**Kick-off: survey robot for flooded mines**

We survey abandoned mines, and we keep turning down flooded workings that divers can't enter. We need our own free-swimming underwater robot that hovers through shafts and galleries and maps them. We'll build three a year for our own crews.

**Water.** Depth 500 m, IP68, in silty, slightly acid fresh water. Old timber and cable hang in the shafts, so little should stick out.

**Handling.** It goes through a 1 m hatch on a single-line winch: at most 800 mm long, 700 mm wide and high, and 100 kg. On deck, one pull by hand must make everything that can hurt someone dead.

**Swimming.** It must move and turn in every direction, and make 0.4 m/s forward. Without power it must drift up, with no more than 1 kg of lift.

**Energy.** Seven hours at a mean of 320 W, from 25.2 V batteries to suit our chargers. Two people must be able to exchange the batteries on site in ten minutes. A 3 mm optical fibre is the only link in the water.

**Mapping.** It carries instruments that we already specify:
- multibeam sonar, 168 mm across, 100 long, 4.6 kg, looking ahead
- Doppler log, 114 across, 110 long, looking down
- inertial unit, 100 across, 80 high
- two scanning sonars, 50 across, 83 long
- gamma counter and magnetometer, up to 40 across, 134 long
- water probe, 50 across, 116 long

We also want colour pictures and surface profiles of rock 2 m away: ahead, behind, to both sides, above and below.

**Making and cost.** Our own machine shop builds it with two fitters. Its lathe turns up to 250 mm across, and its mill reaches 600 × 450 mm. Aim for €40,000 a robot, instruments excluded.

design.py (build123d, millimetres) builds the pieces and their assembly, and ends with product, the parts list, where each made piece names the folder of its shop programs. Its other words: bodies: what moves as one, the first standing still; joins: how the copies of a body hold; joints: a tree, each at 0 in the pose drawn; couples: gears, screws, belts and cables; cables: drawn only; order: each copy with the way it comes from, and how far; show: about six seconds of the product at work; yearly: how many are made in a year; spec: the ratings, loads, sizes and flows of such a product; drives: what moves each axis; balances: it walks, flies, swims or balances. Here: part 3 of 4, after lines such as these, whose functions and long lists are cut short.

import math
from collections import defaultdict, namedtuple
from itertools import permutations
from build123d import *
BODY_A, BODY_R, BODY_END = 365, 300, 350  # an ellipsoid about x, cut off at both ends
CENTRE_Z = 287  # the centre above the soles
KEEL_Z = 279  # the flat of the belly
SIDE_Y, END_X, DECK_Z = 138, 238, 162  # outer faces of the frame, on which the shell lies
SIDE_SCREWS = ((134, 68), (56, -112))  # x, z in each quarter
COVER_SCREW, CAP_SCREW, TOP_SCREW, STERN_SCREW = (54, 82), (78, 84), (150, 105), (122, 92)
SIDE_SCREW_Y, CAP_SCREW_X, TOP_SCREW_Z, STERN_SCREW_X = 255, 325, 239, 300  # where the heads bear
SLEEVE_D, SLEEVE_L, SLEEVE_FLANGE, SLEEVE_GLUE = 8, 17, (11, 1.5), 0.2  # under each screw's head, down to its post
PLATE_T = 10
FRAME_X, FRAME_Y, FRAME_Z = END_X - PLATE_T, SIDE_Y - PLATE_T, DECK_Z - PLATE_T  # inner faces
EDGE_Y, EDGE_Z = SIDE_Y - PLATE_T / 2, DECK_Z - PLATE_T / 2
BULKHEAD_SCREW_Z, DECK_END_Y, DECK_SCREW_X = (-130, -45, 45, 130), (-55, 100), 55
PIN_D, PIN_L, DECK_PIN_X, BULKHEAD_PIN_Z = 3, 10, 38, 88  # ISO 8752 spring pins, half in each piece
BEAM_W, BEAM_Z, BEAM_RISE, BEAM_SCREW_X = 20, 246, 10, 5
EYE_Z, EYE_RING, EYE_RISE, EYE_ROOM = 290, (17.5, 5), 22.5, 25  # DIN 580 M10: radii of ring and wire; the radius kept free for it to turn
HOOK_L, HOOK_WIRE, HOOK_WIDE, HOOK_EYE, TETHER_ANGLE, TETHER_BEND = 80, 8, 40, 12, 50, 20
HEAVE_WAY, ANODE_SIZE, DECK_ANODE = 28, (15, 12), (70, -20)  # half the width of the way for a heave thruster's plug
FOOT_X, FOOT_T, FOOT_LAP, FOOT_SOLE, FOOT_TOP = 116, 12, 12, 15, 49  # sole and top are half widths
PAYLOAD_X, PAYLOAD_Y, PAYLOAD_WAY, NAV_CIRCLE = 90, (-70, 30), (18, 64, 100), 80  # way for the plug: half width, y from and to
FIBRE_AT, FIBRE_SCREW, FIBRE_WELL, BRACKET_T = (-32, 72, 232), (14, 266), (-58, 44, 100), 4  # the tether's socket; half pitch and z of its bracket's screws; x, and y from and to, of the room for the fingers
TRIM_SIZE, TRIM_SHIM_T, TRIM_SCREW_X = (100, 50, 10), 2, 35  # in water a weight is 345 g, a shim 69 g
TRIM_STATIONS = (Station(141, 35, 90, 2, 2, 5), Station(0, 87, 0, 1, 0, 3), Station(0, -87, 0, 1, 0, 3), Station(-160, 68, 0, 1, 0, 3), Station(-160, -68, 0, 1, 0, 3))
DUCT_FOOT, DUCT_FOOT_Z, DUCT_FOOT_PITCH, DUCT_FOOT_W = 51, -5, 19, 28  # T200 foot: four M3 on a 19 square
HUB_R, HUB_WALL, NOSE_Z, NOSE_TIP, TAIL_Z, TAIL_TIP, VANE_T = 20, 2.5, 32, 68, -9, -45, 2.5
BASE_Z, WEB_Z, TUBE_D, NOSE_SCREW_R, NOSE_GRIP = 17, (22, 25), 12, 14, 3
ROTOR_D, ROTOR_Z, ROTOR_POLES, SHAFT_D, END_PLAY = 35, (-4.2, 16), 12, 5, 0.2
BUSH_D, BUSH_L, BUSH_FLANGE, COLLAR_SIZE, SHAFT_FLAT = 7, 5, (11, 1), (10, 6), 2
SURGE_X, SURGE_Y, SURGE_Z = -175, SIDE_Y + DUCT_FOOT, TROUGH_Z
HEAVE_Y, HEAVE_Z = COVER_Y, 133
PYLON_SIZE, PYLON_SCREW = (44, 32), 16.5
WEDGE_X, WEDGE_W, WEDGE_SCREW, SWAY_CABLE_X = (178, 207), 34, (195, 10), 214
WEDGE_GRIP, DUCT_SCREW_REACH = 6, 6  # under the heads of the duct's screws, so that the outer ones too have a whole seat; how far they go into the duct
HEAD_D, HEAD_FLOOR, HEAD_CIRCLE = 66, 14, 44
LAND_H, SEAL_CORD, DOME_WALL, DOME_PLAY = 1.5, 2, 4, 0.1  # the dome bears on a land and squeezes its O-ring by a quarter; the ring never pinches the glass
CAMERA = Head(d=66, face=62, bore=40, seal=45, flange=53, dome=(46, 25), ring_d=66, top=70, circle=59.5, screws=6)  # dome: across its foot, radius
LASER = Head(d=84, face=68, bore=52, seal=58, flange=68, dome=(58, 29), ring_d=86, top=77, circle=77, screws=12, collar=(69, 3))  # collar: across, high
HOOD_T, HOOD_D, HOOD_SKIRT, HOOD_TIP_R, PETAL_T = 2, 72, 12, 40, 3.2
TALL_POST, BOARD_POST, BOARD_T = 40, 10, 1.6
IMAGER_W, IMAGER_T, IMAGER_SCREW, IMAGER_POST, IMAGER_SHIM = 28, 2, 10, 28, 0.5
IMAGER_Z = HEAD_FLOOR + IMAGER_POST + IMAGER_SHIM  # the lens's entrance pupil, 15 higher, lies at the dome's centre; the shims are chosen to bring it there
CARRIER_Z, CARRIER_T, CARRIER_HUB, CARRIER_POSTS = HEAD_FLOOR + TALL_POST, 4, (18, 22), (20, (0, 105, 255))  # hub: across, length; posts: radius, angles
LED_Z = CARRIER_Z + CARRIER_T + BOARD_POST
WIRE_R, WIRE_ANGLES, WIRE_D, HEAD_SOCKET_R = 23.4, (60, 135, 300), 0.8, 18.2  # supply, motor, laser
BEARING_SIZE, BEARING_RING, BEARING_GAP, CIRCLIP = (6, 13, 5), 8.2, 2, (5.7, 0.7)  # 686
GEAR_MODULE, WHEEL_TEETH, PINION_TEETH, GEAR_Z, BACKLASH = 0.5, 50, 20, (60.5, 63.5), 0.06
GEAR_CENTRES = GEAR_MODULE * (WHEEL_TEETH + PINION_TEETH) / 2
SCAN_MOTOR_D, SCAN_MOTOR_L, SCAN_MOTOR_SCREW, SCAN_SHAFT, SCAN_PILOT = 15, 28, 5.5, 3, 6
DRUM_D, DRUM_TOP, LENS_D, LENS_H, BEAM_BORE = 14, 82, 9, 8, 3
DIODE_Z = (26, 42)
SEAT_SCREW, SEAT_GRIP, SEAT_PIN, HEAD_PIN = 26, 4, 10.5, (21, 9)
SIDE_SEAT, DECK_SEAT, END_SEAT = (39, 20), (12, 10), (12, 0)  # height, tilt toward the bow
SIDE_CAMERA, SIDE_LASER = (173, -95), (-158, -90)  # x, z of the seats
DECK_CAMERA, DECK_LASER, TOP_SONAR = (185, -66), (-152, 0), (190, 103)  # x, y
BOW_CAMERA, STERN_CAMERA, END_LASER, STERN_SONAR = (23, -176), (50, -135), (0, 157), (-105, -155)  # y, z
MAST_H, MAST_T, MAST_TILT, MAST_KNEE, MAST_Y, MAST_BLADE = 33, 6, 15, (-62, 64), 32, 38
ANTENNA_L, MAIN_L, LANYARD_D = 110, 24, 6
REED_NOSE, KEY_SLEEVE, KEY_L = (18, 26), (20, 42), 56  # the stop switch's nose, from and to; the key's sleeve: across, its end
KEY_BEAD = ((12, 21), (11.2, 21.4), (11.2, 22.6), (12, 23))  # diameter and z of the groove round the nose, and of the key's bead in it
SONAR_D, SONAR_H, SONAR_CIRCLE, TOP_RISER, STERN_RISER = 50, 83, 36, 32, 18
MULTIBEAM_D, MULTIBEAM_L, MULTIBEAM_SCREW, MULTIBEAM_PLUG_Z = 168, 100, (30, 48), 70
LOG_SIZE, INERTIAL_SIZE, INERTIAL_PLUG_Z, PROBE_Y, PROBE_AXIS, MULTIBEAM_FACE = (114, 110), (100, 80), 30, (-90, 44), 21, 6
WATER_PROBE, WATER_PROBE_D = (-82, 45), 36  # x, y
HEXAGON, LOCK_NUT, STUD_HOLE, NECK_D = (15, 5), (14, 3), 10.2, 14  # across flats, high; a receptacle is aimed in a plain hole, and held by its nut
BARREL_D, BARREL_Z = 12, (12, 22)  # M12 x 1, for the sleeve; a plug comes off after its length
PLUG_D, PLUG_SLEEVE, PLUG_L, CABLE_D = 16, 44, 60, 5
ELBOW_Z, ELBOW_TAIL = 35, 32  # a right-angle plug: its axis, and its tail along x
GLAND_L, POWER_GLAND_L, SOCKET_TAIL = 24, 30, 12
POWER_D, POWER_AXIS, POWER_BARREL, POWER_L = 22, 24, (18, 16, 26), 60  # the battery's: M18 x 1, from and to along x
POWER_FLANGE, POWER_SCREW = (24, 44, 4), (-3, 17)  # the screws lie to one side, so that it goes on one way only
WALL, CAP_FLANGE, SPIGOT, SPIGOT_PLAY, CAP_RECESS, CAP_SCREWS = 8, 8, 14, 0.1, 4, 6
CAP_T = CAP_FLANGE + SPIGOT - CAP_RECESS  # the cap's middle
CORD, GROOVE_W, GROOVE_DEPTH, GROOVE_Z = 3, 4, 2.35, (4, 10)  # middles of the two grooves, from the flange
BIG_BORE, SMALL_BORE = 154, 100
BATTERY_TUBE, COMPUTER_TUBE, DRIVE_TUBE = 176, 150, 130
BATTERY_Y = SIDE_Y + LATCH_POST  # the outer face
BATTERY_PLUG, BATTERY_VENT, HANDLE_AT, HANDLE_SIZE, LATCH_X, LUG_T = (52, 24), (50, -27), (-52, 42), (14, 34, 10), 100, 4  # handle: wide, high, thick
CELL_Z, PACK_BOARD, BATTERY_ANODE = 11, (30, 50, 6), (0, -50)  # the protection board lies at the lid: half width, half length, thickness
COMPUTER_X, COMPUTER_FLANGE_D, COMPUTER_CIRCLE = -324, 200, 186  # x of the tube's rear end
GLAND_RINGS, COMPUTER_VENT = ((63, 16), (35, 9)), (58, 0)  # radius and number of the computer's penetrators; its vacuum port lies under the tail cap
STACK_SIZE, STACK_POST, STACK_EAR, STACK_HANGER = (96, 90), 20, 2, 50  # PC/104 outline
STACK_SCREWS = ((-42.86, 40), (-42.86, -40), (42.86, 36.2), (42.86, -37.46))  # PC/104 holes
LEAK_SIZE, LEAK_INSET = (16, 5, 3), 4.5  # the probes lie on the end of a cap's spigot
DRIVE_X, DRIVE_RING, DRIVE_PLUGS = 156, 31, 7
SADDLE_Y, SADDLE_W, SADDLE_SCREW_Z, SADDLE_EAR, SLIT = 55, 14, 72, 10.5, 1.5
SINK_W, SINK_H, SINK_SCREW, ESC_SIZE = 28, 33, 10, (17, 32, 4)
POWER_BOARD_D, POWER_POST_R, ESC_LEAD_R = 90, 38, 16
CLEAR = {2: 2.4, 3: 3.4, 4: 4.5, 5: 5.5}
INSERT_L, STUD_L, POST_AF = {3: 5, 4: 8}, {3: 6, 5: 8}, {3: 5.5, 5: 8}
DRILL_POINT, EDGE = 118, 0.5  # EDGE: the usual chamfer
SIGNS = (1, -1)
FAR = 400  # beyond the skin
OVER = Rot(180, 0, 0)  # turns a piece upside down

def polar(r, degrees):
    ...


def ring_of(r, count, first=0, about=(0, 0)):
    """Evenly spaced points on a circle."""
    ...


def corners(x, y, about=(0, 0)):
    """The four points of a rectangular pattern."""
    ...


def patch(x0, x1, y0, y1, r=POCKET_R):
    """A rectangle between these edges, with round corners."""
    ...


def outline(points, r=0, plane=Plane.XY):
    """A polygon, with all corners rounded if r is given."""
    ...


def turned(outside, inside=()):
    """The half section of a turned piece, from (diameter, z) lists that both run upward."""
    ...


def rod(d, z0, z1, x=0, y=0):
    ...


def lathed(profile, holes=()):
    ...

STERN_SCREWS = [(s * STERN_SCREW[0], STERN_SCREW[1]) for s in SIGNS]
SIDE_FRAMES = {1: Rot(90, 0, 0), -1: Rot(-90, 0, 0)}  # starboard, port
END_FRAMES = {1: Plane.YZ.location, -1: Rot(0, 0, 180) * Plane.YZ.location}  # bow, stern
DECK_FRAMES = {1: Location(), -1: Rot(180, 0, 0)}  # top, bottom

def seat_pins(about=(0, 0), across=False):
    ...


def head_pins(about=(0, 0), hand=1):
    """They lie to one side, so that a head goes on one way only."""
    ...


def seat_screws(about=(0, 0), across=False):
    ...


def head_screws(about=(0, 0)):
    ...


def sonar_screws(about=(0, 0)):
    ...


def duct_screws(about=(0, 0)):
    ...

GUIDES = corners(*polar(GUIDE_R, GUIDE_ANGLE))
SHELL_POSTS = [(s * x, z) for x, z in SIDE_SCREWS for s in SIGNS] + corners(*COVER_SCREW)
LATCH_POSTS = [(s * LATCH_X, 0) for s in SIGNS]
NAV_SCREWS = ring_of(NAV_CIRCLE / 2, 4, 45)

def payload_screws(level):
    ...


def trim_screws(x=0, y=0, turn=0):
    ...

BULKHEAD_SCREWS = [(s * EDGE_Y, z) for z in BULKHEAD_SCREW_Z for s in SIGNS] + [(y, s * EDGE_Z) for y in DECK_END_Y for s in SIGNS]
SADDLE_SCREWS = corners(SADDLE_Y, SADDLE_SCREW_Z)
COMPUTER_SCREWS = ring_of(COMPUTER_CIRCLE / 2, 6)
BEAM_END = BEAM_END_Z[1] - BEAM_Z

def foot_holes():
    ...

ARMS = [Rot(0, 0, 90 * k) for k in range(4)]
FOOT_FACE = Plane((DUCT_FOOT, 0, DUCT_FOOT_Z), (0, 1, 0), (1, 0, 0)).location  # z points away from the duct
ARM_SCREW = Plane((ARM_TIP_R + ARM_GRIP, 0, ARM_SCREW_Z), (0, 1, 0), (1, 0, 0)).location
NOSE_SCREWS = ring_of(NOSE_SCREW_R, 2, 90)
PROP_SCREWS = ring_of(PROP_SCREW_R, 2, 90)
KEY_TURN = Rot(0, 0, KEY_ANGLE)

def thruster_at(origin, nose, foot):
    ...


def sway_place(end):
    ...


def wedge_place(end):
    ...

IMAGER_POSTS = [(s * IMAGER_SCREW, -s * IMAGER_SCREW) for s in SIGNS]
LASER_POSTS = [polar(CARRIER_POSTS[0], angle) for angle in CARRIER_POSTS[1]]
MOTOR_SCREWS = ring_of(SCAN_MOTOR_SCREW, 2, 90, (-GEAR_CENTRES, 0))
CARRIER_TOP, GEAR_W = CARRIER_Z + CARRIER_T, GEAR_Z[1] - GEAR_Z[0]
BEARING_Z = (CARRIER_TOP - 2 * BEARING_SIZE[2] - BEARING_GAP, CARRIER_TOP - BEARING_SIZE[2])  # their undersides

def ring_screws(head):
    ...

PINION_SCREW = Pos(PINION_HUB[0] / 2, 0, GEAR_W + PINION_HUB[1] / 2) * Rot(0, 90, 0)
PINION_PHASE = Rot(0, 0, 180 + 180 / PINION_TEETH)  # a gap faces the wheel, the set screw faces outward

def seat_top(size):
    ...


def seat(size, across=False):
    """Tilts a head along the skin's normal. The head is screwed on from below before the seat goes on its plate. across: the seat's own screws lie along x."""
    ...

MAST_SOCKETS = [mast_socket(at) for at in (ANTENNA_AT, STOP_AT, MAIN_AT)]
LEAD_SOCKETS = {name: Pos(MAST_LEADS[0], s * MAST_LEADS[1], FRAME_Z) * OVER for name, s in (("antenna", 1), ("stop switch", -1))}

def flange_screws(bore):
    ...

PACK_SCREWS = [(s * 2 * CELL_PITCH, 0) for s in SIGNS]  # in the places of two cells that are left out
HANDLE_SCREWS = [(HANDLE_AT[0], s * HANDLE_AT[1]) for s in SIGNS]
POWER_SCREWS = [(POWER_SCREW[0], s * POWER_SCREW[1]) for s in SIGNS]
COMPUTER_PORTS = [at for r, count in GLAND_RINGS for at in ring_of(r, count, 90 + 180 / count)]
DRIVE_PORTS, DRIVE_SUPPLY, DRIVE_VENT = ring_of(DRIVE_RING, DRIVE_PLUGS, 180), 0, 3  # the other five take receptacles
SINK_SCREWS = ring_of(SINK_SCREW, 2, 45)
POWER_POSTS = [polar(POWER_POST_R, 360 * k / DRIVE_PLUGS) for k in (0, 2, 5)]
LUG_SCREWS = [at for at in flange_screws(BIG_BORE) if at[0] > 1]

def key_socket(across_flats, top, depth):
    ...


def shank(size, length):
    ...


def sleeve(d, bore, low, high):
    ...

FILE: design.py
def make_spring_pin():
    with BuildPart() as pin:
        revolve(turned([(PIN_D - 0.6, -PIN_L / 2), (PIN_D, 0.6 - PIN_L / 2), (PIN_D, PIN_L / 2 - 0.6), (PIN_D - 0.6, PIN_L / 2)], [(PIN_D - 1.2, -PIN_L / 2), (PIN_D - 1.2, PIN_L / 2)]), Axis.Z)
        extrude(patch(-0.2, 0.2, 0, PIN_D, 0), PIN_L, both=True, mode=Mode.SUBTRACT)
    return pin.part


def make_anode():
    return sleeve(ANODE_SIZE[0], CLEAR[5], 0, ANODE_SIZE[1])


def fitting(profile, stud=HEAD_FLOOR, size=10, across_flats=HEXAGON[0], tail=()):
    """A threaded stud, a hexagon that seats on its own O-ring, and what stands on it."""
    with BuildPart() as body:
        revolve(turned([*tail, *shank(size, stud), *profile]), Axis.Z)
        add(key_socket(across_flats, HEXAGON[1], HEXAGON[1]))
    return body.part


def boot(d, start, end):
    """The rubber that tapers toward a cable."""
    return [(d, start), (d, end - 7), (d - 5, end)]


def barrel(d=BARREL_D, neck=NECK_D, reach=BARREL_Z):
    """A neck, and the thread that a locking sleeve goes on."""
    start, end = reach
    return [(neck, 0), (neck, start), (d, start), (d, end - EDGE), (d - 2 * EDGE, end)]


def locking_sleeve(outside, d=BARREL_D, reach=BARREL_Z):
    """A plug's body, with the sleeve that turns on it drawn as one"""
    start, end = reach
    return lathed((outside, [(d, start), (d, end), (0, end), (0, outside[-1][1])]))


def stud_length(wall):
    """Through that wall and a nut."""
    return wall + LOCK_NUT[1] + 1


def connector(wall):
    return fitting(barrel(), stud_length(wall))


def make_lead_socket():
    """A receptacle with its lead moulded in behind the stud."""
    length = stud_length(PLATE_T)
    return fitting(barrel(), length, tail=[(CABLE_D, -length - SOCKET_TAIL), (7, -length)])


def make_lock_nut():
    across_flats, high = LOCK_NUT
    with BuildPart() as nut:
        add(key_socket(across_flats, high, high))
        Hole(10 / 2)
    return nut.part


def make_plug():
    return locking_sleeve([(PLUG_D, BARREL_Z[0]), (PLUG_D, PLUG_SLEEVE), *boot(NECK_D, PLUG_SLEEVE, PLUG_L)])


def make_elbow_plug():
    shoulder, top = ELBOW_Z - NECK_D / 2, ELBOW_Z + NECK_D / 2
    with BuildPart() as plug:
        add(locking_sleeve([(PLUG_D, BARREL_Z[0]), (PLUG_D, shoulder), (NECK_D, shoulder), (NECK_D, top - 2), (NECK_D - 4, top)]))
        add(Pos(0, 0, ELBOW_Z) * Rot(0, 90, 0) * lathed((boot(NECK_D - 2, 0, ELBOW_TAIL), [])))
    return plug.part


POWER_NOSE = Pos(0, 0, POWER_AXIS) * Rot(0, 90, 0)  # z points along the battery's plug


def make_battery_socket():
    """A right-angle receptacle on a flange."""
    (wide, long, thick), (d, *reach) = POWER_FLANGE, POWER_BARREL
    with BuildPart() as socket:
        extrude(patch(-wide / 2, wide / 2, -long / 2, long / 2, 4), thick)
        top = POWER_AXIS + POWER_D / 2
        revolve(turned([(15, -HEAD_FLOOR), (15.9, EDGE - HEAD_FLOOR), (15.9, 0), (POWER_D, 0), (POWER_D, top - 1), (POWER_D - 2, top)]), Axis.Z)
        add(POWER_NOSE * lathed((barrel(d, d + 1, reach), [])))
        add([rod(CLEAR[4], 0, thick, x, y) for x, y in POWER_SCREWS], mode=Mode.SUBTRACT)
    return socket.part


def make_battery_plug():
    d, *reach = POWER_BARREL
    return locking_sleeve([(POWER_D, reach[0]), (POWER_D, PLUG_SLEEVE), *boot(d, PLUG_SLEEVE, POWER_L)], d, reach)


def make_penetrator():
    return fitting(boot(NECK_D, 0, GLAND_L))


def make_power_penetrator():
    return fitting(boot(20, 0, POWER_GLAND_L), size=16, across_flats=21)


def make_vent_plug():
    return fitting([(12, 0), (12, 11), (10, 12)])


def make_antenna():
    return fitting([(13, 0), (13, 40), (6, 43), (5, ANTENNA_L - 8), (9, ANTENNA_L - 5), (9, ANTENNA_L - 2), (5, ANTENNA_L)], stud_length(MAST_T))


def make_stop_switch():
    """A reed contact, closed by the magnet in the key that sits on its nose."""
    nose = barrel(reach=REED_NOSE)
    return fitting([*nose[:3], *KEY_BEAD, *nose[3:]], stud_length(MAST_T))


def make_stop_key():
    """It is only ever pushed on, until its soft bead snaps into the nose's groove, and a pull stops the robot."""
    (d, end), (start, tip) = KEY_SLEEVE, REED_NOSE
    outside = [(d, start), (d, end - 2), (d - 4, end), *boot(NECK_D, end, KEY_L)]
    return lathed((outside, [(BARREL_D, start), *KEY_BEAD, (BARREL_D, tip), (0, tip), (0, KEY_L)]))


def make_main_switch():
    """Its knob is turned a quarter, between two detents; body and knob are drawn as one"""
    return fitting([(NECK_D, 0), (NECK_D, 14), (NECK_D + 1, 14), (NECK_D + 1, MAIN_L - 1), (NECK_D - 1, MAIN_L)], stud_length(MAST_T))


MULTIBEAM_SEAT = Pos(0, MULTIBEAM_PLUG_Z) * OVER  # the receptacles' seats on the bought units
INERTIAL_SEAT = Pos(0, INERTIAL_SIZE[0] / 2 - 4, INERTIAL_PLUG_Z) * Rot(-90, 0, 0)
PROBE_SEAT = Pos(0, PROBE_Y[1], PROBE_AXIS) * Rot(-90, 0, 0) * Rot(0, 0, 90)  # x points to the deck


def receptacle(seat):
    return seat * fitting(barrel(), 3)


def instrument(profile, size, screws, seat=OVER):
    """A sealed unit that is screwed on from below, with its receptacle."""
    with BuildPart() as unit:
        revolve(turned(profile), Axis.Z)
        add(receptacle(seat))
        add([rod(size, 0, 2 * size + 2, x, y) for x, y in screws], mode=Mode.SUBTRACT)
    return unit.part


def make_scanning_sonar():
    d = SONAR_D
    return instrument([(d, 0), (d, 44), (d - 2, 45), (d, 46), (d, SONAR_H - 3), (d - 6, SONAR_H)], 4, sonar_screws())


def make_multibeam():
    """x to port, y up."""
    d, top = MULTIBEAM_D, MULTIBEAM_L
    with BuildPart() as sonar:
        add(instrument([(d - 4, 0), (d, 2), (d, top - 2), (d - 4, top)], 5, corners(*MULTIBEAM_SCREW), MULTIBEAM_SEAT))
        add(rod(d - 18, top - MULTIBEAM_FACE, top), mode=Mode.SUBTRACT)
    return sonar.part


def make_multibeam_face():
    """The potted arrays: four imaging projectors, the profiling projector and the receiver."""
    with BuildPart() as face:
        add(rod(MULTIBEAM_D - 18, -MULTIBEAM_FACE, 0))
        for y in (-51, -17, 17, 51):
            loft([Pos(10, y) * outline(ring_of(12, 6)), Pos(11.5, y, 5) * patch(-6, 6, -6.5, 6.5, 0)], ruled=True)
        with BuildSketch(Plane.YZ.offset(-59)):  # the profiling projector is a part of a cylinder
            with BuildLine():
                ThreePointArc((-18, 0), (0, 6), (18, 0))
                Line((18, 0), (-18, 0))
            make_face()
        extrude(amount=52)
        extrude(patch(28, 50, -45, 45, 1), 1.5)
        extrude(Pos(0, 0, 1) * patch(32, 41, -41, 41, 1), 1, mode=Mode.SUBTRACT)
    return face.part


def make_doppler_log():
    """Four transducers look down and outward."""
    d, high = LOG_SIZE
    with BuildPart() as log:
        add(instrument([(d - 4, 0), (d, 2), (d, high - 20), (24, high - 2)], 5, NAV_SCREWS))
        add([arm * Pos(33, 0, high - 11) * Rot(0, 22, 0) * rod(40, -8, 2) for arm in ARMS])
    return log.part


def make_inertial_unit():
    d, high = INERTIAL_SIZE
    return instrument([(d, 0), (d, 14), (d - 8, 18), (d - 8, high - 4), (d - 16, high)], 5, NAV_SCREWS, INERTIAL_SEAT)


def probe(d):
    """A science module that lies across the deck on two feet; its receptacle is at +y."""
    start, end = PROBE_Y
    with BuildPart() as module:
        revolve(outline([(0, start), (d / 2 - 2, start), (d / 2, start + 2), (d / 2, end - 2), (d / 2 - 2, end), (0, end)], plane=Plane.XY.offset(PROBE_AXIS)), Axis((0, 0, PROBE_AXIS), (0, 1, 0)))
        add(receptacle(PROBE_SEAT))
        for y in PAYLOAD_Y:
            extrude(patch(-12, 12, y - 7, y + 7, 3), PROBE_AXIS)
        add([rod(5, 0, 12, 0, y) for y in PAYLOAD_Y], mode=Mode.SUBTRACT)
    return module.part


def make_gamma_counter():
    return probe(40)


def make_water_probe():
    """It hangs under the deck, and its three electrodes lie in an open cup, level with the belly."""
    d, tip = WATER_PROBE_D, KEEL_Z - DECK_Z - 1
    with BuildPart() as module:
        add(instrument([(SONAR_D, 0), (SONAR_D, 16), (d, 20), (d, tip - 1), (d - 2, tip)], 4, sonar_screws()))
        add(rod(d - 6, tip - 8, tip), mode=Mode.SUBTRACT)
        add([rod(7, tip - 8, tip - 1, x, y) for x, y in ring_of(8, 3)])
    return module.part


def make_magnetometer():
    return probe(28)


# ================================================================ places, and the order of assembly
CENTRE = Pos(0, 0, CENTRE_Z)
PLACES, BODIES, JOINS, JOINTS, DRIVES, COUPLES, CABLES, PLUGS = defaultdict(list), {"frame": []}, [], [], [], [], [], {}
UNPLUGGED = []  # the plugs whose receptacles stand ready, as (name, piece, seat)
BELOW, LOCKED = (0, 0, -1), ", thread lock"
# The ways of the plugs that lie deep in the frame: how far each is drawn back, and its moves from there through the open top or bow, or a hand window
UPWARD, DRAW_BACK, DRIVE_AISLES = (0, 0, FAR), 12, (107, 208)  # x of the ways up, aft of the drive housing's caps and ahead of them
PLUG_WAYS = {
    **dict.fromkeys(("starboard camera", "port camera", "multibeam"), (60, UPWARD)),
    **dict.fromkeys(("starboard laser head", "port laser head"), (65, (BODY_END + FAR, 0, 0))),
    **dict.fromkeys(("antenna", "stop switch"), (20, (60, 0, 0), UPWARD)),
    "stern camera": (20, (0, 60, 0), UPWARD),
    "stern sonar": (20, (0, 0, -100)),
    "top camera": (20, (-65, 0, 0), UPWARD),
    "top laser head": (40, (0, 70, 0), UPWARD),
    "top sonar": (40, (-80, -30, 0), UPWARD),
}


def point(place, *at):
    return (place * Pos(*at)).position if at else place.position


def listed(vector):
    return [round(value, 4) + 0 for value in vector]


def heading(place, way=(0, 0, 1)):
    return listed(point(place, *way) - point(place))


def at_height(z, points, flip=False):
    return [Pos(x, y, z) * (OVER if flip else Location()) for x, y in points]


def await_plug(name, seat, piece="Plug"):
    """Note a receptacle, and where its plug's cable will start."""
    UNPLUGGED.append((name, piece, seat))
    PLUGS[name] = seat * (Pos(ELBOW_TAIL, 0, ELBOW_Z) * Rot(0, 90, 0) if piece in ("Elbow plug", "Thruster plug") else Pos(0, 0, POWER_L if piece == "Battery plug" else PLUG_L))


class Bench:
    """A group that is put together aside. Each part comes in along its own z unless a way is given."""

    def __init__(self, name, home=Location()):
        self.name, self.home, self.steps = name, home, []

    def put(self, piece, *places, way=(0, 0, 1), travel=50, same_step=False):
        places, first = [self.home * place for place in places or [Location()]], len(PLACES[piece]) + 1
        PLACES[piece] += [CENTRE * place for place in places]
        copies = [f"{piece}-{first + k}" for k in range(len(places))]
        if same_step:
            self.steps[-1]["put"] += copies
        else:
            self.steps.append({"put": list(copies), "from": heading(places[0], way), "travel": travel} if self.steps else {"put": list(copies)})
        return copies

    def screw(self, size, length, places, kind="Cap screw", lock=""):
        return self.put(f"{kind} M{size}x{length}{lock}", *places, travel=length + 2)

    def posts(self, piece, places):
        """The shell's posts stand on a plate's outer face, and are screwed on from inside."""
        self.put(piece, *places)
        self.screw(5, 20, [place * Pos(0, 0, -PLATE_T) * OVER for place in places])

    def inserts(self, size, host, places):
        JOINS.extend([copy, host, "press"] for copy in self.put(f"Insert M{size}", *places, travel=INSERT_L[size] + 2))

    def pins(self, host, places):
        JOINS.extend([copy, host, "press"] for copy in self.put("Spring pin", *places, travel=PIN_L))

    def panel(self, piece, frame, z, points, travel):
        """Its sleeves are bonded in as it first lies on the posts, and stay in it."""
        (panel,), places = self.put(piece, frame, travel=travel), [frame * place for place in at_height(z, points)]
        JOINS.extend([copy, panel, "glue"] for copy in self.put("Shell sleeve", *places, travel=SLEEVE_L + 2))
        self.screw(5, 25, places, "Button screw")

    def anode(self, place, length=20):
        """Its seat is masked, so that it lies on bare metal."""
        self.put("Anode", place, travel=20)
        self.screw(5, length, [place * Pos(0, 0, ANODE_SIZE[1])])

    def leak_probes(self, host, bore, sides):
        """On a cap, where they will lie lowest."""
        places = at_height(-CAP_FLANGE - SPIGOT, [(0, s * (bore / 2 - LEAK_INSET)) for s in sides], True)
        JOINS.extend([copy, host, "glue"] for copy in self.put("Leak probe", *places, travel=10))

    def nutted(self, piece, seat, wall, way=(0, 0, 1)):
        """A stud in a plain hole or a fork: it is aimed, and then held by a nut behind the wall."""
        self.put(piece, seat, way=way, travel=wall + 10)
        self.put("Lock nut", seat * Pos(0, 0, -wall) * OVER, travel=20)

    def plug_in(self):
        """Mate each plug that waits, and screw its sleeve home."""
        while UNPLUGGED:
            name, piece, seat = UNPLUGGED.pop(0)
            plug = self.put(piece, seat, travel=DRAW_BACK)
            if name in PLUG_WAYS:
                back, *moves = PLUG_WAYS[name]
                self.steps[-1] = {"put": plug, "path": [heading(seat, (0, 0, back)), *map(list, moves)]}

    def first(self):
        return self.steps[0]["put"][0]

    def fit(self, group, way=(0, 0, 1), travel=120):
        step = {"from": heading(group.home, way), "travel": travel} if self.steps else {}
        self.steps += [{"group": group.name, "steps": group.steps}, {"put": ["@" + group.name], **step}]


def hinge(name, place, copies):
    BODIES[name] = copies
    JOINTS.append({"name": name, "type": "hinge", "on": "frame", "moves": name, "at": listed(point(CENTRE * place)), "axis": heading(place)})

def cable(d, *run, finish="black rubber", bend=0):
    """Straight runs between the points, with bends of that radius, or of a little over three diameters."""
    run = [Vector(*at) + CENTRE.position for at in run]
    ways = [(b - a).normalized() for a, b in zip(run, run[1:])]
    through = [(run[0], ways[0])]
    for corner, before, after in zip(run[1:], ways, ways[1:]):
        turn = math.radians(before.get_angle(after))
        if turn > 0.01:
            reach = (bend or 3.2 * d) * math.tan(turn / 2)
            through += [(corner - before * reach, before), (corner + after * reach, after)]
    through.append((run[-1], ways[-1]))
    CABLES.append({"d": d, "finish": finish, "through": [["frame", listed(at), listed(way)] for at, way in through]})


def wire(place, *run, d=4):
    """A sheathed cable inside a housing. Both its ends are on one cap, or on what that cap carries."""
    cable(d, *(point(place, *at) for at in run), finish="grey plastic")


def thruster(name, home, hand):
    bench = Bench(name + " thruster", home)
    (base,) = bench.put("Motor base")
    bushes = bench.put("Bush", Pos(0, 0, BUSH_FLANGE[1]) * OVER) + bench.put("Bush", Pos(0, 0, WEB_Z[1]))
    (stator,) = bench.put("Stator", way=BELOW)
    JOINS.extend([[stator, base, "glue"], *([bush, base, "press"] for bush in bushes)])
    turning = bench.put("Rotor", same_step=True)  # it follows when the stator's glue has set
    collar = Pos(0, 0, WEB_Z[1] + BUSH_FLANGE[1]) * KEY_TURN
    turning += bench.put("Shaft collar", collar)
    turning += bench.put("Set screw M3x3" + LOCKED, collar * Pos(COLLAR_SIZE[0] / 2, 0, COLLAR_SIZE[1] / 2) * Rot(0, 90, 0), travel=20)
    turning += bench.put("Right propeller" if hand > 0 else "Left propeller", way=BELOW)
    turning += bench.screw(3, 6, at_height(ROTOR_Z[0] - HUB_WALL, PROP_SCREWS, True), "Button screw", LOCKED)
    bench.put("Nose cone")
    bench.put("Forming screw", *at_height(NOSE_Z + NOSE_GRIP, NOSE_SCREWS))
    (duct,) = bench.put("Duct", way=BELOW, travel=70)
    bench.inserts(3, duct, [FOOT_FACE * place for place in at_height(0, duct_screws())])
    for arm in ARMS:
        bench.put("Forming screw", arm * ARM_SCREW, travel=15)
    hinge(name, home, turning)
    DRIVES.append({"joint": name, "by": [stator, turning[0]], "rated": 0.3, "peak": 0.55, "speed": 18000})
    PLUGS[name] = home
    return bench


def foot_screws(bench, home, grip=PLATE_T):
    bench.screw(3, grip + DUCT_SCREW_REACH, [bench.home.inverse() * home * FOOT_FACE * place for place in at_height(grip, duct_screws())], lock=LOCKED)


def on_bracket(name, home, hand, piece, place, inserts, grip=PLATE_T):
    """A thruster on its pylon or wedge."""
    bench = Bench(name + " unit", place)
    (bracket,) = bench.put(piece)
    bench.inserts(4, bracket, at_height(0, inserts, True))
    bench.fit(thruster(name, home, hand), (-1, 0, 0), 60)
    foot_screws(bench, home, grip)
    return bench


def pot(name, home, piece, plug="Plug"):
    bench = Bench(name, home)
    bench.put(piece)
    bench.nutted("Connector", OVER * Rot(0, 0, 90), HEAD_FLOOR)
    bench.pins(bench.first(), at_height(0, head_pins(), True))
    await_plug(name, home * OVER * Rot(0, 0, 90), plug)
    return bench


def glaze(bench, kind, head):
    bench.put(f"{kind} O-ring", Pos(0, 0, head.face + LAND_H / 2))
    bench.put(f"{kind} dome", Pos(0, 0, head.face + LAND_H))
    bench.put(f"{kind} ring", Pos(0, 0, head.face))


def camera(name, home):
    bench = pot(name + " camera", home, "Camera pot")
    bench.put(f"Standoff M3x{IMAGER_POST}", *at_height(HEAD_FLOOR, IMAGER_POSTS), travel=60)
    bench.put("Imager shim", *at_height(IMAGER_Z - IMAGER_SHIM, IMAGER_POSTS))
    bench.put("Imager", Pos(0, 0, IMAGER_Z))
    bench.screw(3, 6, at_height(IMAGER_Z + IMAGER_T, IMAGER_POSTS), "Button screw")
    glaze(bench, "Camera", CAMERA)
    bench.put("Camera hood", Pos(0, 0, CAMERA.top))
    bench.screw(3, 16, at_height(CAMERA.top + HOOD_T, ring_screws(CAMERA)))
    wire(home, (0, 0, stud_length(HEAD_FLOOR)), (0, 0, IMAGER_Z - 12))
    return bench


def bearing(bench, z, way):
    return bench.put("Bearing outer ring", Pos(0, 0, z), way=way, travel=25) + bench.put("Bearing inner ring", Pos(0, 0, z), same_step=True)


def scanner(name, home):
    """No fitting force passes through the balls. The upper bearing is pressed by its outer ring, and a tube backs its inner ring through the empty
    lower seat while the spindle goes in. The lower bearing is pressed by its inner ring, against the spacer, and its outer ring slides."""
    bench, motor_place = Bench(name + " scanner", home), Pos(-GEAR_CENTRES, 0, CARRIER_Z)
    (carrier,) = bench.put("Scanner carrier", Pos(0, 0, CARRIER_Z))
    fixed, *inner = bearing(bench, BEARING_Z[1], (0, 0, 1))
    (spindle,) = bench.put("Scanner spindle")
    spacer = bench.put("Bearing spacer", Pos(0, 0, BEARING_Z[1] - BEARING_GAP), way=BELOW, travel=25)
    inner += bearing(bench, BEARING_Z[0], BELOW)[1:]
    clip = bench.put("Circlip", Pos(0, 0, BEARING_Z[0] - CIRCLIP[1]), way=BELOW, travel=20)
    (lens,) = bench.put("Line lens", Pos(0, 0, DRUM_TOP - LENS_H))
    (diode,) = bench.put("Laser diode", way=BELOW)
    (motor,) = bench.put("Scanner motor", motor_place, way=BELOW)
    (shaft,) = bench.put("Scanner motor shaft", motor_place * PINION_PHASE, same_step=True)
    bench.screw(2, 6, at_height(CARRIER_TOP, MOTOR_SCREWS))
    pinion_place = Pos(-GEAR_CENTRES, 0, GEAR_Z[0]) * PINION_PHASE
    (pinion,) = bench.put("Scanner pinion", pinion_place)
    (grub,) = bench.put("Set screw M2x3" + LOCKED, pinion_place * PINION_SCREW, travel=5)
    JOINS.extend([[fixed, carrier, "press"], *([ring, spindle, "press"] for ring in inner), [lens, spindle, "glue"], [clip[0], spindle, "snap"], [diode, carrier, "glue"]])
    hinge(name + " laser", home, [spindle, *inner, *spacer, *clip, lens])
    hinge(name + " pinion", home * motor_place, [pinion, shaft, grub])
    COUPLES.append({"follows": name + " pinion", "drive": name + " laser", "ratio": -WHEEL_TEETH / PINION_TEETH, "between": [pinion, spindle]})
    DRIVES.append({"joint": name + " laser", "by": [motor, shaft], "rated": 0.03, "peak": 0.08, "speed": 360})
    return bench


def laser(name, home, plug="Plug"):
    """The three leads lie in the slots of carrier and board, and are plugged in on top of the board before the dome goes on."""
    bench = pot(name + " laser head", home, "Laser pot", plug)
    bench.put("Standoff M3x40", *at_height(HEAD_FLOOR, LASER_POSTS), travel=70)
    bench.fit(scanner(name, home), travel=60)
    bench.put("Spacer", *at_height(CARRIER_TOP, LASER_POSTS))
    bench.put("Projector board", Pos(0, 0, LED_Z))
    bench.screw(3, 20, at_height(LED_Z + BOARD_T, LASER_POSTS))
    glaze(bench, "Laser", LASER)
    bench.screw(3, 16, at_height(LASER.top, ring_screws(LASER)))
    starts, top = [(0, 0, stud_length(HEAD_FLOOR)), (-GEAR_CENTRES, 0, CARRIER_Z - SCAN_MOTOR_L), (2, -2, DIODE_Z[0])], LED_Z + BOARD_T
    for start, angle in zip(starts, WIRE_ANGLES):
        way, socket, z = polar(WIRE_R, angle), polar(HEAD_SOCKET_R, angle), DIODE_Z[0] - 4
        run = (start, (*start[:2], z), (*way, z), (*way, top + 9), (*socket, top + 9), (*socket, top))
        for s, colour in zip(SIGNS, ("red plastic", "black plastic")):
            cable(WIRE_D, *(point(home * Pos(*polar(0.6 * WIRE_D, angle + s * 90)), *at) for at in run), finish=colour)
    return bench


def seated(head, name, home, piece, size, across=False):
    """A head on its seat; across: the seat's own screws lie along x."""
    bench = Bench(f"{name} {head.__name__} unit", home)
    (block,) = bench.put(piece)
    bench.inserts(4, block, at_height(0, seat_screws(across=across), True))
    bench.pins(block, at_height(0, seat_pins(across=across), True))
    bench.fit(head(name, home * seat_top(size)), travel=40)
    bench.screw(4, 10, [seat_top(size) * place for place in at_height(-SEAT_GRIP, head_screws(), True)], lock=LOCKED)
    return bench


def bolt_on(bench, group, size, length, points):
    """Set a group on a plate's outer face, and screw it on from inside."""
    bench.fit(group, travel=40)
    bench.screw(size, length, [bench.home.inverse() * group.home * place for place in at_height(-PLATE_T, points, True)])


def unit(name, home, *pieces):
    """Bought units and risers, stacked; each piece is (name, height of its foot)."""
    bench = Bench(name, home)
    for piece, z in pieces:
        bench.put(piece, Pos(0, 0, z))
    await_plug(name, home * Pos(0, 0, pieces[-1][1]) * OVER)
    return bench


def side(up):
    """A side plate with its heads, shells and thrusters. z points outward from the plate's outer face."""
    name, frame = ("starboard" if up > 0 else "port"), SIDE_FRAMES[up]
    bench, face = Bench(name + " side"), frame * Pos(0, 0, SIDE_Y)

    def spot(x, z, height=0):
        return face * Pos(x, up * z, height)

    (plate,) = bench.put("Side plate", SIDE_FRAMES[1] * Pos(0, 0, FRAME_Y if up > 0 else -SIDE_Y))
    for s in SIGNS:
        bench.pins(plate, [Pos(s * FRAME_X, -up * EDGE_Y, BULKHEAD_PIN_Z) * END_FRAMES[s]])
        bench.pins(plate, [Pos(DECK_PIN_X, -up * EDGE_Y, s * FRAME_Z) * DECK_FRAMES[s]])
    bench.posts("Long post", [spot(*at) for at in SHELL_POSTS])
    bench.put("Standoff M5x60", *(spot(*at) for at in LATCH_POSTS))
    for head, at in ((camera, SIDE_CAMERA), (laser, SIDE_LASER)):
        bolt_on(bench, seated(head, name, spot(*at), "Side seat", SIDE_SEAT), 4, 16, seat_screws())
    for end, part in ((1, "fore"), (-1, "aft")):
        bench.panel(f"{name.capitalize()} {part} shell", frame, SIDE_SCREW_Y, [(end * x, up * z) for x, z in SIDE_SCREWS], 150)
    for level, row in ((1, "upper"), (-1, "lower")):
        home = thruster_at((SURGE_X, -up * SURGE_Y, level * SURGE_Z), (1, 0, 0), (0, up, 0))
        bench.fit(thruster(f"{name} {row} surge", home, up * level), (-1, 0, 0))
        foot_screws(bench, home)
    screws = [(s * PYLON_SCREW, 0) for s in SIGNS]
    units = [(on_bracket(name + " heave", thruster_at((0, -up * HEAVE_Y, HEAVE_Z), (0, 0, 1), (0, up, 0)), up, "Heave pylon", spot(0, HEAVE_Z + DUCT_FOOT_Z), screws), screws)]
    if up > 0:
        screws = [(0, s * WEDGE_SCREW[1]) for s in SIGNS]
        units += [(on_bracket(part + " sway", sway_place(end), end, "Sway wedge", wedge_place(end), screws, WEDGE_GRIP), screws) for end, part in ((1, "fore"), (-1, "aft"))]
    for group, points in units:
        bolt_on(bench, group, 4, 16, points)
    return bench


def deck(level):
    """A deck with what it carries on its outer face."""
    name, turn = ("top" if level > 0 else "bottom"), DECK_FRAMES[level]
    bench = Bench(name + " deck")

    def spot(x, y, height=0):
        return Pos(x, y, level * (DECK_Z + height)) * turn

    bench.put("Top deck" if level > 0 else "Deck", Pos(0, 0, FRAME_Z if level > 0 else -DECK_Z))
    bench.posts("Short post", [spot(*at) for at in corners(*TOP_SCREW)])
    bench.anode(spot(*DECK_ANODE, -PLATE_T) * OVER)
    bolt_on(bench, seated(camera, name, spot(*DECK_CAMERA), "Deck seat", DECK_SEAT), 4, 16, seat_screws())
    if level > 0:
        mast = Bench("top laser unit", spot(*DECK_LASER))
        (blade,) = mast.put("Mast")
        for piece, socket in zip(("Antenna", "Stop switch", "Main switch"), MAST_SOCKETS):
            mast.nutted(piece, socket, MAST_T)
            PLUGS[piece.lower() + " body"] = mast.home * socket
        mast.pins(blade, at_height(0, head_pins(hand=-1), True))
        mast.fit(laser(name, spot(*DECK_LASER, MAST_H)), travel=110)
        bolt_on(bench, mast, 4, 50, head_screws())
        for lead, piece, plug in (("antenna", "Coax socket", "Coax plug"), ("stop switch", "Switch socket", "Plug")):
            bench.nutted(piece, LEAD_SOCKETS[lead], PLATE_T, (1, 0, 0))
            await_plug(lead, LEAD_SOCKETS[lead], plug)
        bolt_on(bench, unit("top sonar", spot(*TOP_SONAR), ("Top riser", 0), ("Scanning sonar", TOP_RISER)), 4, 50, sonar_screws())
    else:
        for station in TRIM_STATIONS:
            foot, height = spot(station.x, station.y) * Rot(0, 0, station.turn), 0
            for piece, thickness in [("Trim weight", TRIM_SIZE[2])] * station.weights + [("Trim shim", TRIM_SHIM_T)] * station.shims:
                bench.put(piece, foot * Pos(0, 0, height))
                height += thickness
            bench.screw(5, 5 * math.ceil((height + 8) / 5), [foot * place for place in at_height(height, trim_screws())])
        bolt_on(bench, laser(name, spot(*DECK_LASER)), 4, 16, head_screws())
        bolt_on(bench, unit("water probe", spot(*WATER_PROBE), ("Water probe", 0)), 4, 16, sonar_screws())
    navigation = "Inertial unit" if level > 0 else "Doppler log"
    bench.put(navigation, spot(0, 0))
    bench.screw(5, 20, [spot(x, y, -PLATE_T) * OVER for x, y in NAV_SCREWS])
    await_plug(navigation.lower(), *((spot(0, 0) * INERTIAL_SEAT,) if level > 0 else (spot(0, 0) * OVER * Rot(0, 0, 180), "Elbow plug")))
    piece, place = "Magnetometer" if level > 0 else "Gamma counter", spot(-level * PAYLOAD_X, 0)
    bench.put(piece, place)
    bench.screw(5, 20, [spot(x, y, -PLATE_T) * OVER for x, y in payload_screws(level)])
    await_plug(piece.lower(), place * PROBE_SEAT, "Elbow plug")
    return bench


def cap(name, home, piece, bore):
    bench = Bench(name, home)
    bench.put(piece)
    for z in GROOVE_Z:
        bench.put("Large O-ring" if bore == BIG_BORE else "Small O-ring", Pos(0, 0, -CAP_FLANGE - z), way=BELOW, travel=20)
    return bench


def close(bench, lid, bore, travel, points=None):
    bench.fit(lid, travel=travel)
    bench.screw(4, 16, [bench.home.inverse() * lid.home * place for place in at_height(0, points or flange_screws(bore))])


FLOOR = Pos(0, 0, -CAP_T) * OVER  # a cap's inner face; z points into the housing


def battery(up):
    name, home = ("starboard" if up > 0 else "port") + " battery", SIDE_FRAMES[up] * Pos(0, 0, BATTERY_Y)
    bench = Bench(name, home)
    bench.put("Battery tube", Pos(0, 0, -CAP_FLANGE - BATTERY_TUBE))
    close(bench, cap(name + " bottom", home * Pos(0, 0, -2 * CAP_FLANGE - BATTERY_TUBE) * OVER, "Blind cap", BIG_BORE), BIG_BORE, 30)
    lid = cap(name + " lid", home, "Battery lid", BIG_BORE)
    lid.put("Battery socket", Pos(*BATTERY_PLUG))
    lid.screw(4, 10, [Pos(*BATTERY_PLUG) * place for place in at_height(POWER_FLANGE[2], POWER_SCREWS)], lock=LOCKED)
    lid.put("Vent plug", Pos(*BATTERY_VENT))
    lid.put("Battery handle", Pos(HANDLE_AT[0], 0))
    lid.screw(5, 20, at_height(12, HANDLE_SCREWS))
    lid.anode(Pos(*BATTERY_ANODE))
    lid.leak_probes(lid.first(), BIG_BORE, SIGNS)  # a battery serves on either side
    lid.put("Battery pack", FLOOR)
    lid.put("Cap screw M4x16", *(FLOOR * place for place in at_height(8, PACK_SCREWS)), travel=170)
    close(bench, lid, BIG_BORE, 190, [at for at in flange_screws(BIG_BORE) if abs(at[0]) < 1])
    for turn in (Location(), Rot(0, 0, 180)):
        bench.put("Battery lug", turn, way=(1, 0, 0))
        bench.screw(4, 20, [turn * place for place in at_height(LUG_T, LUG_SCREWS)])
    floor, (x, y), level = home * FLOOR, BATTERY_PLUG, CELL_Z - 2.1
    for aside, across, d in ((0, 4, 4), (0, -4, 4), (-4, 0, 3)):  # plus, minus and the signals, to the protection board
        wire(floor, (x + aside, across - y, HEAD_FLOOR - CAP_T), (x + aside, across - y, level), (PACK_BOARD[0], across - y, level), d=d)
    for s in SIGNS:
        wire(floor, (0, s * (BIG_BORE / 2 - LEAK_INSET - LEAK_SIZE[1] / 2), CAP_RECESS + 2), (0, s * PACK_BOARD[1], CAP_RECESS + 2), d=2)
    await_plug(name, home * Pos(*BATTERY_PLUG) * POWER_NOSE, "Battery plug")
    return bench


COMPUTER_FRONT = END_FRAMES[1] * Pos(0, 0, COMPUTER_X + COMPUTER_TUBE + CAP_FLANGE)
# What each penetrator of the computer housing serves, in the order of COMPUTER_PORTS, and where its socket lies on the supervisor board
SOCKETS = {
    "multibeam": (-10, 39), "top camera": (-20, 39), "stop switch": (-30, 39), "starboard link": (-42, 8), "starboard laser head": (-38, -18), "starboard camera": (-30, -39),
    "bottom camera": (-20, -39), "doppler log": (-10, -39), "port camera": (10, -39), "water probe": (20, -39), "port laser head": (38, -18), "port link": (42, 8),
    "antenna": None, "top sonar": (30, 39), "magnetometer": (20, 39), "inertial unit": (10, 39),
    "top laser head": (0, 29), "bow laser head": (-14, 29), "stern sonar": (-26, -27), "gamma counter": (-16, -27), "bottom laser head": (0, -27), "bow camera": (16, -27),
    "stern camera": (26, -27), "tether": None, "stern laser head": (14, 29),
}
SENSORS = [name for name, at in SOCKETS.items() if at and not name.endswith(("link", "head", "switch"))]
CONVERTER_AT = (-39, -28)  # a socket under the supervisor board, clear of what stands on the converter card
SERIAL_AT, LEAK_AT = (0, 39), (0, -39)  # sockets on the supervisor board
LINK_AT, GAUGE_AT, DRIVE_LEAK_AT = (27, 0), (-34, -17), (4, 37)  # sockets under the power board


def inlet(port, goal):
    """From a penetrator's stud into the computer housing; inside the stack's hangers, if one stands in the way."""
    face, way = -CAP_FLANGE - SPIGOT, Edge.make_line((*port, 0), (*goal, 0))
    blocked = min(way.distance_to((*at, 0)) for at in STACK_SCREWS) < POST_AF[3] + 0.5
    return [(*port, -HEAD_FLOOR), (*port, face - 6), *[(0.58 * port[0], 0.58 * port[1], face - 18)] * blocked]


def computer_housing():
    """The cards hang on the connector cap. Its leads are screwed in and wired on the bench, and stay there: each is unplugged at its far end.
    The vent cap takes the computer's heat."""
    home = END_FRAMES[1] * Pos(0, 0, COMPUTER_X)
    bench = Bench("computer housing", home)
    bench.put("Computer tube")
    front = cap("computer stack", COMPUTER_FRONT, "Connector cap", BIG_BORE)
    for at in COMPUTER_PORTS[::-1]:
        front.put("Penetrator", Pos(*at))
    front.leak_probes(front.first(), BIG_BORE, [-1])
    z, under = -CAP_FLANGE - SPIGOT, {}
    for card, post, thickness in (("Supervisor board", STACK_HANGER, BOARD_T), ("Converter card", STACK_POST, BOARD_T), ("Network card", STACK_POST, BOARD_T), ("Computer", STACK_POST, STACK_EAR)):
        front.put(f"Standoff M3x{post}", *at_height(z, STACK_SCREWS, True))
        z = under[card] = z - post - thickness
        front.put(card, Pos(0, 0, z), way=BELOW)
    front.screw(3, 6, at_height(z, STACK_SCREWS, True), "Button screw")
    close(bench, front, BIG_BORE, 160)
    rear = cap("computer back", home * Pos(0, 0, -CAP_FLANGE) * OVER, "Vent cap", BIG_BORE)
    rear.put("Vent plug", Pos(*COMPUTER_VENT))
    JOINS.append([*rear.put("Gap pad", FLOOR), rear.first(), "glue"])
    close(bench, rear, BIG_BORE, 30)
    supervisor, converter, network, computer = under.values()
    top, face = supervisor + BOARD_T, -CAP_FLANGE - SPIGOT
    for (name, at), (x, y) in zip(SOCKETS.items(), COMPUTER_PORTS):
        if at:
            wire(front.home, *inlet((x, y), at), (*at, top + 16), (*at, top))
        if name in SENSORS or not at:  # data go round the boards to the network card, and the antenna's lead to the computer's radio
            across, edge, low = x / 2, math.copysign(STACK_SIZE[1] / 2 - 2, y), (computer if name == "antenna" else network) + 6
            wire(front.home, *inlet((x, y), (across, 1.32 * edge)), (across, 1.32 * edge, top + 16), (across, 1.32 * edge, low), (across, edge, low))
    for low, high in ((computer + STACK_EAR, network), (network + BOARD_T, converter), (converter + BOARD_T, supervisor)):
        wire(front.home, (*CONVERTER_AT, low), (*CONVERTER_AT, high))
    probe_y, serial_y = LEAK_INSET - BIG_BORE / 2, STACK_SIZE[1] / 2 + 20
    wire(front.home, (*LEAK_AT, top), (*LEAK_AT, top + 22), (0, probe_y, top + 22), (0, probe_y, face - LEAK_SIZE[2]), d=3)
    wire(front.home, (*SERIAL_AT, top), (*SERIAL_AT, top + 12), (0, serial_y, top + 12), (0, serial_y, computer + 8), (0, STACK_SIZE[1] / 2 - 2, computer + 8), d=3)
    return bench


ESC_PLACES = [arm * Plane((SINK_W / 2, 0, SINK_H / 2), (0, 1, 0), (1, 0, 0)).location for arm in ARMS]
DRIVE_LEADS = ("upper surge", "heave", "lower surge", "sway", "link")
DRIVE_ROLES = {1: (6, 5, 1, 2, 4), -1: (1, 2, 6, 5, 4)}  # their ports


def drive_cap_place(up):
    return SIDE_FRAMES[up] * Pos(DRIVE_X, 0, DRIVE_TUBE / 2 + CAP_FLANGE)


def drive_housing():
    """Each cap carries a power board and four speed controllers."""
    bench = Bench("drive housing", SIDE_FRAMES[1] * Pos(DRIVE_X, 0, -DRIVE_TUBE / 2))
    (tube,) = bench.put("Drive tube")
    for s in SIGNS:
        JOINS.append([*bench.put("Saddle", Pos(0, 0, DRIVE_TUBE / 2 + s * SADDLE_Y), way=(0, 0, s)), tube, "clamp"])
    for up, name in ((1, "starboard"), (-1, "port")):
        home, supply, ports = drive_cap_place(up), DRIVE_PORTS[DRIVE_SUPPLY], {lead: DRIVE_PORTS[k] for lead, k in zip(DRIVE_LEADS, DRIVE_ROLES[up])}
        lid = cap(name + " drives", home, "Drive cap", SMALL_BORE)
        lid.put("Power penetrator", Pos(*supply))
        lid.put("Vent plug", Pos(*DRIVE_PORTS[DRIVE_VENT]))
        for lead, (x, y) in ports.items():
            seat = Pos(x, y) * Rot(0, 0, math.copysign(90, y))  # its plug's tail points up or down
            lid.nutted("Link connector" if lead == "link" else "Thruster connector", seat, CAP_T)
            await_plug(f"{name} {lead} port", home * seat, "Elbow plug" if lead == "link" else "Thruster plug")
            aside = [(round(DRIVE_AISLES[x > 0] - DRIVE_X - x), 0, 0)] * (lead != "link")
            PLUG_WAYS[f"{name} {lead} port"] = (DRAW_BACK, *aside, UPWARD)
        lid.anode(Location())
        lid.leak_probes(lid.first(), SMALL_BORE, [-up])
        inside = FLOOR * Rot(0, 0, 45)
        (sink,) = lid.put("Heat sink", inside)
        lid.screw(4, 40, [inside * place for place in at_height(SINK_H, SINK_SCREWS)])
        for place in ESC_PLACES:
            JOINS.append([*lid.put("Speed controller", inside * place, way=(0, 1, 0)), sink, "glue"])  # heat-conducting adhesive
        lid.put("Standoff M3x40", *(FLOOR * place for place in at_height(0, POWER_POSTS)))
        lid.put("Power board", FLOOR * Pos(0, 0, TALL_POST))
        lid.screw(3, 6, [FLOOR * place for place in at_height(TALL_POST + BOARD_T, POWER_POSTS)], "Button screw")
        close(bench, lid, SMALL_BORE, 80)
        floor, stud, reach = home * FLOOR, HEAD_FLOOR - CAP_T, SINK_W / 2 + ESC_SIZE[2]
        for s in SIGNS:
            wire(floor, (supply[0], 3 * s, stud), (supply[0], 3 * s, 8), (supply[0], 7 * s, 28), (supply[0], 7 * s, TALL_POST))
        wire(floor, (supply[0] - 5, 0, stud), (supply[0] - 5, 0, 8), (*GAUGE_AT, 28), (*GAUGE_AT, TALL_POST), d=3)
        probe_y, socket = up * (SMALL_BORE / 2 - LEAK_INSET), (DRIVE_LEAK_AT[0], up * DRIVE_LEAK_AT[1])
        wire(floor, (0, probe_y, CAP_RECESS + LEAK_SIZE[2]), (0, probe_y, 16), (*socket, 28), (*socket, TALL_POST), d=2)
        inner, stud = {lead: (x, -y) for lead, (x, y) in ports.items()}, stud_length(CAP_T) - CAP_T
        link, sides, motors = inner.pop("link"), ring_of(reach, 4, 45), inner.values()
        wire(floor, (*link, stud), (*link, 11), (*LINK_AT, 28), (*LINK_AT, TALL_POST))
        for at, (x, y) in zip(min(permutations(motors), key=lambda order: sum(math.dist(*pair) ** 2 for pair in zip(order, sides))), sides):
            wire(floor, (*at, stud), (*at, 10), (2.1 * x, 2.1 * y, 30), (x, y, 30))
        for at in ring_of(ESC_LEAD_R, 4, 45):
            wire(floor, (*at, SINK_H - EDGE), (*at, TALL_POST))
    return bench


def bulkhead(end):
    name = "bow" if end > 0 else "stern"
    bench = Bench(name + " bulkhead")

    def spot(y, z, height=0):
        return END_FRAMES[end] * Pos(end * y, z, END_X + height)

    bench.put(f"{name.capitalize()} bulkhead", END_FRAMES[1] * Pos(0, 0, FRAME_X if end > 0 else -END_X))
    bench.posts("End post", [spot(*at) for at in corners(*CAP_SCREW)])
    bolt_on(bench, laser(name, spot(*END_LASER), "Plug" if end > 0 else "Elbow plug"), 4, 16, head_screws())
    bolt_on(bench, seated(camera, name, spot(*(BOW_CAMERA if end > 0 else STERN_CAMERA)), "End seat", END_SEAT, True), 4, 16, seat_screws(across=True))
    if end < 0:
        bench.posts("Stern post", [spot(*at) for at in STERN_SCREWS])
        bolt_on(bench, unit("stern sonar", spot(*STERN_SONAR), ("Stern riser", 0), ("Scanning sonar", STERN_RISER)), 4, 35, sonar_screws())
        bench.fit(computer_housing(), travel=130)
        *places, last = [spot(y, z, -PLATE_T - CAP_FLANGE) * OVER for y, z in COMPUTER_SCREWS]
        bench.screw(5, 16, places)
        bench.anode(last, 30)
        return bench
    bench.put("Multibeam sonar", spot(0, 0))
    bench.put("Multibeam face", spot(0, 0, MULTIBEAM_L), same_step=True)
    bench.screw(5, 20, [spot(y, z, -PLATE_T) * OVER for y, z in corners(*MULTIBEAM_SCREW)])
    await_plug("multibeam", spot(0, 0) * MULTIBEAM_SEAT)
    bench.fit(drive_housing(), (-1, 0, 0))
    bench.screw(5, 90, [spot(y, z, DRIVE_X - SADDLE_EAR - END_X) * OVER for y, z in SADDLE_SCREWS])
    return bench


HOOK_PLACE = Pos(0, 0, EYE_Z + EYE_RISE) * Rot(0, TETHER_ANGLE - 90, 0) * Pos(0, 0, EYE_RING[0] - EYE_RING[1]) * Rot(0, 0, 90)  # z points up the tether


def lay_deck(bench, level):
    bench.fit(deck(level), (0, 0, level), 160)
    bench.screw(5, 20, [DECK_FRAMES[level] * place for place in at_height(DECK_Z, corners(DECK_SCREW_X, EDGE_Y))])


def robot():
    """The computer's leads come in with the stern bulkhead, and are plugged in while bow and top lie open. The top deck closes the frame last, and until then
    the bulkheads' screws stay finger-tight. Its own leads are plugged in through its hand windows."""
    bench = Bench("robot")
    bench.fit(side(1))
    bench.put("Battery guide", *(SIDE_FRAMES[-1] * Pos(*at) for at in GUIDES))
    bench.fit(side(-1), (0, 1, 0), 30)
    lay_deck(bench, -1)
    for x, y in corners(FOOT_X, SIDE_Y):
        place = Plane((x, y, -CENTRE_Z), (y, 0, 0), (0, -y, 0)).location
        bench.put("Foot", place, way=(0, -1, 0))
        bench.screw(5, 20, [place * Pos(*hole.at) for hole in foot_holes()[:2]], "Button screw")
    for end in SIGNS[::-1]:
        bench.fit(bulkhead(end), (end, 0, 0), 260)
        bench.screw(5, 20, [END_FRAMES[end] * Pos(end * y, z, END_X) for y, z in BULKHEAD_SCREWS if z < EDGE_Z])
        bench.plug_in()
    lay_deck(bench, 1)
    for end in SIGNS:
        bench.screw(5, 20, [END_FRAMES[end] * Pos(end * y, EDGE_Z, END_X) for y in DECK_END_Y])
    bench.plug_in()
    bench.put("Lifting beam", END_FRAMES[1] * Pos(0, BEAM_Z, -BEAM_W / 2), way=(0, 1, 0))
    bench.screw(5, 55, at_height(BEAM_Z + BEAM_END, corners(BEAM_SCREW_X, EDGE_Y)))
    (eye,) = bench.put("Eye bolt", Pos(0, 0, EYE_Z))
    bench.put("Fibre bracket", Pos(*FIBRE_AT), way=(-1, 0, 0))
    bench.screw(4, 12, [Pos(-BEAM_W / 2 - BRACKET_T, FIBRE_AT[1] + s * FIBRE_SCREW[0], FIBRE_SCREW[1]) * Rot(0, -90, 0) for s in SIGNS])
    bench.nutted("Fibre socket", Pos(*FIBRE_AT), PLATE_T, (-1, 0, 0))
    for end, cover in ((1, "Top fore cover"), (-1, "Top aft cover")):
        bench.panel(cover, DECK_FRAMES[1], TOP_SCREW_Z, [(end * TOP_SCREW[0], s * TOP_SCREW[1]) for s in SIGNS], 180)
    bench.panel("Bottom cover", DECK_FRAMES[-1], TOP_SCREW_Z, corners(*TOP_SCREW), 180)
    bench.put("Bow shell", END_FRAMES[1], travel=120)
    bench.panel("Stern shell", END_FRAMES[-1], STERN_SCREW_X, STERN_SCREWS, 120)
    for end, cover in ((1, "Nose cap"), (-1, "Tail cap")):
        bench.panel(cover, END_FRAMES[end], CAP_SCREW_X, corners(*CAP_SCREW), 120)
    (key,) = bench.put("Stop key", PLUGS["stop switch body"], travel=20)
    JOINS.append([key, "Stop switch-1", "snap"])
    for up, cover in ((1, "Starboard cover"), (-1, "Port cover")):
        bench.fit(battery(up), travel=300)
        bench.screw(5, 12, [SIDE_FRAMES[up] * place for place in at_height(BATTERY_Y + LUG_T, LATCH_POSTS)])
        bench.plug_in()
        bench.panel(cover, SIDE_FRAMES[up], SIDE_SCREW_Y, corners(*COVER_SCREW), 80)
    await_plug("tether", Pos(*FIBRE_AT), "Fibre plug")  # on site, from outside
    bench.plug_in()
    hook = bench.put("Snap hook", HOOK_PLACE)
    bench.steps[-1] = {"put": hook, "path": [listed(point(HOOK_PLACE, *move) - point(HOOK_PLACE)) for move in ((0, 0, -HOOK_WIDE / 2 + 4), (-HOOK_WIDE - 5, 0, 0))]}
    bench.put("Snap hook gate", HOOK_PLACE, way=(0, 1, 0), travel=10)
    JOINS.append([*hook, eye, "linked"])
    return bench


ROBOT = robot()


# ================================================================ wet cables
# They are tied to the frame every 100 mm, in spiral wrap where they pass an edge; ties and wrap are left out
LANES = (98, 104, 110, 116)  # heights at which they pass over and under the batteries
BEND_ROOM, RAIL_Y = 18, 116


def leaving(name, length=BEND_ROOM):
    return [point(PLUGS[name]), point(PLUGS[name], 0, 0, length)]


def to_lane(name, z):
    """Straight out of a plug that looks up or down, as far as the lane."""
    tip, way = point(PLUGS[name]), heading(PLUGS[name])
    return leaving(name, (z - tip.Z) / way[2])


def drive_port(name, z):
    """From the lane at z into a plug on the drive housing."""
    return to_lane(name + " port", z)[::-1]


def to_computer(name, run, d=CABLE_D, **look):
    """The cable's last point gives its lane. The inner ring's cables turn in front of the outer ring's."""
    port = list(SOCKETS).index(name)
    tip = point(COMPUTER_FRONT, *COMPUTER_PORTS[port], GLAND_L)
    x, z = tip.X + BEND_ROOM * (1 if port < GLAND_RINGS[0][1] else 2), Vector(*run[-1]).Z
    cable(d, *run, (x, tip.Y, z), (x, tip.Y, tip.Z), tip, **look)
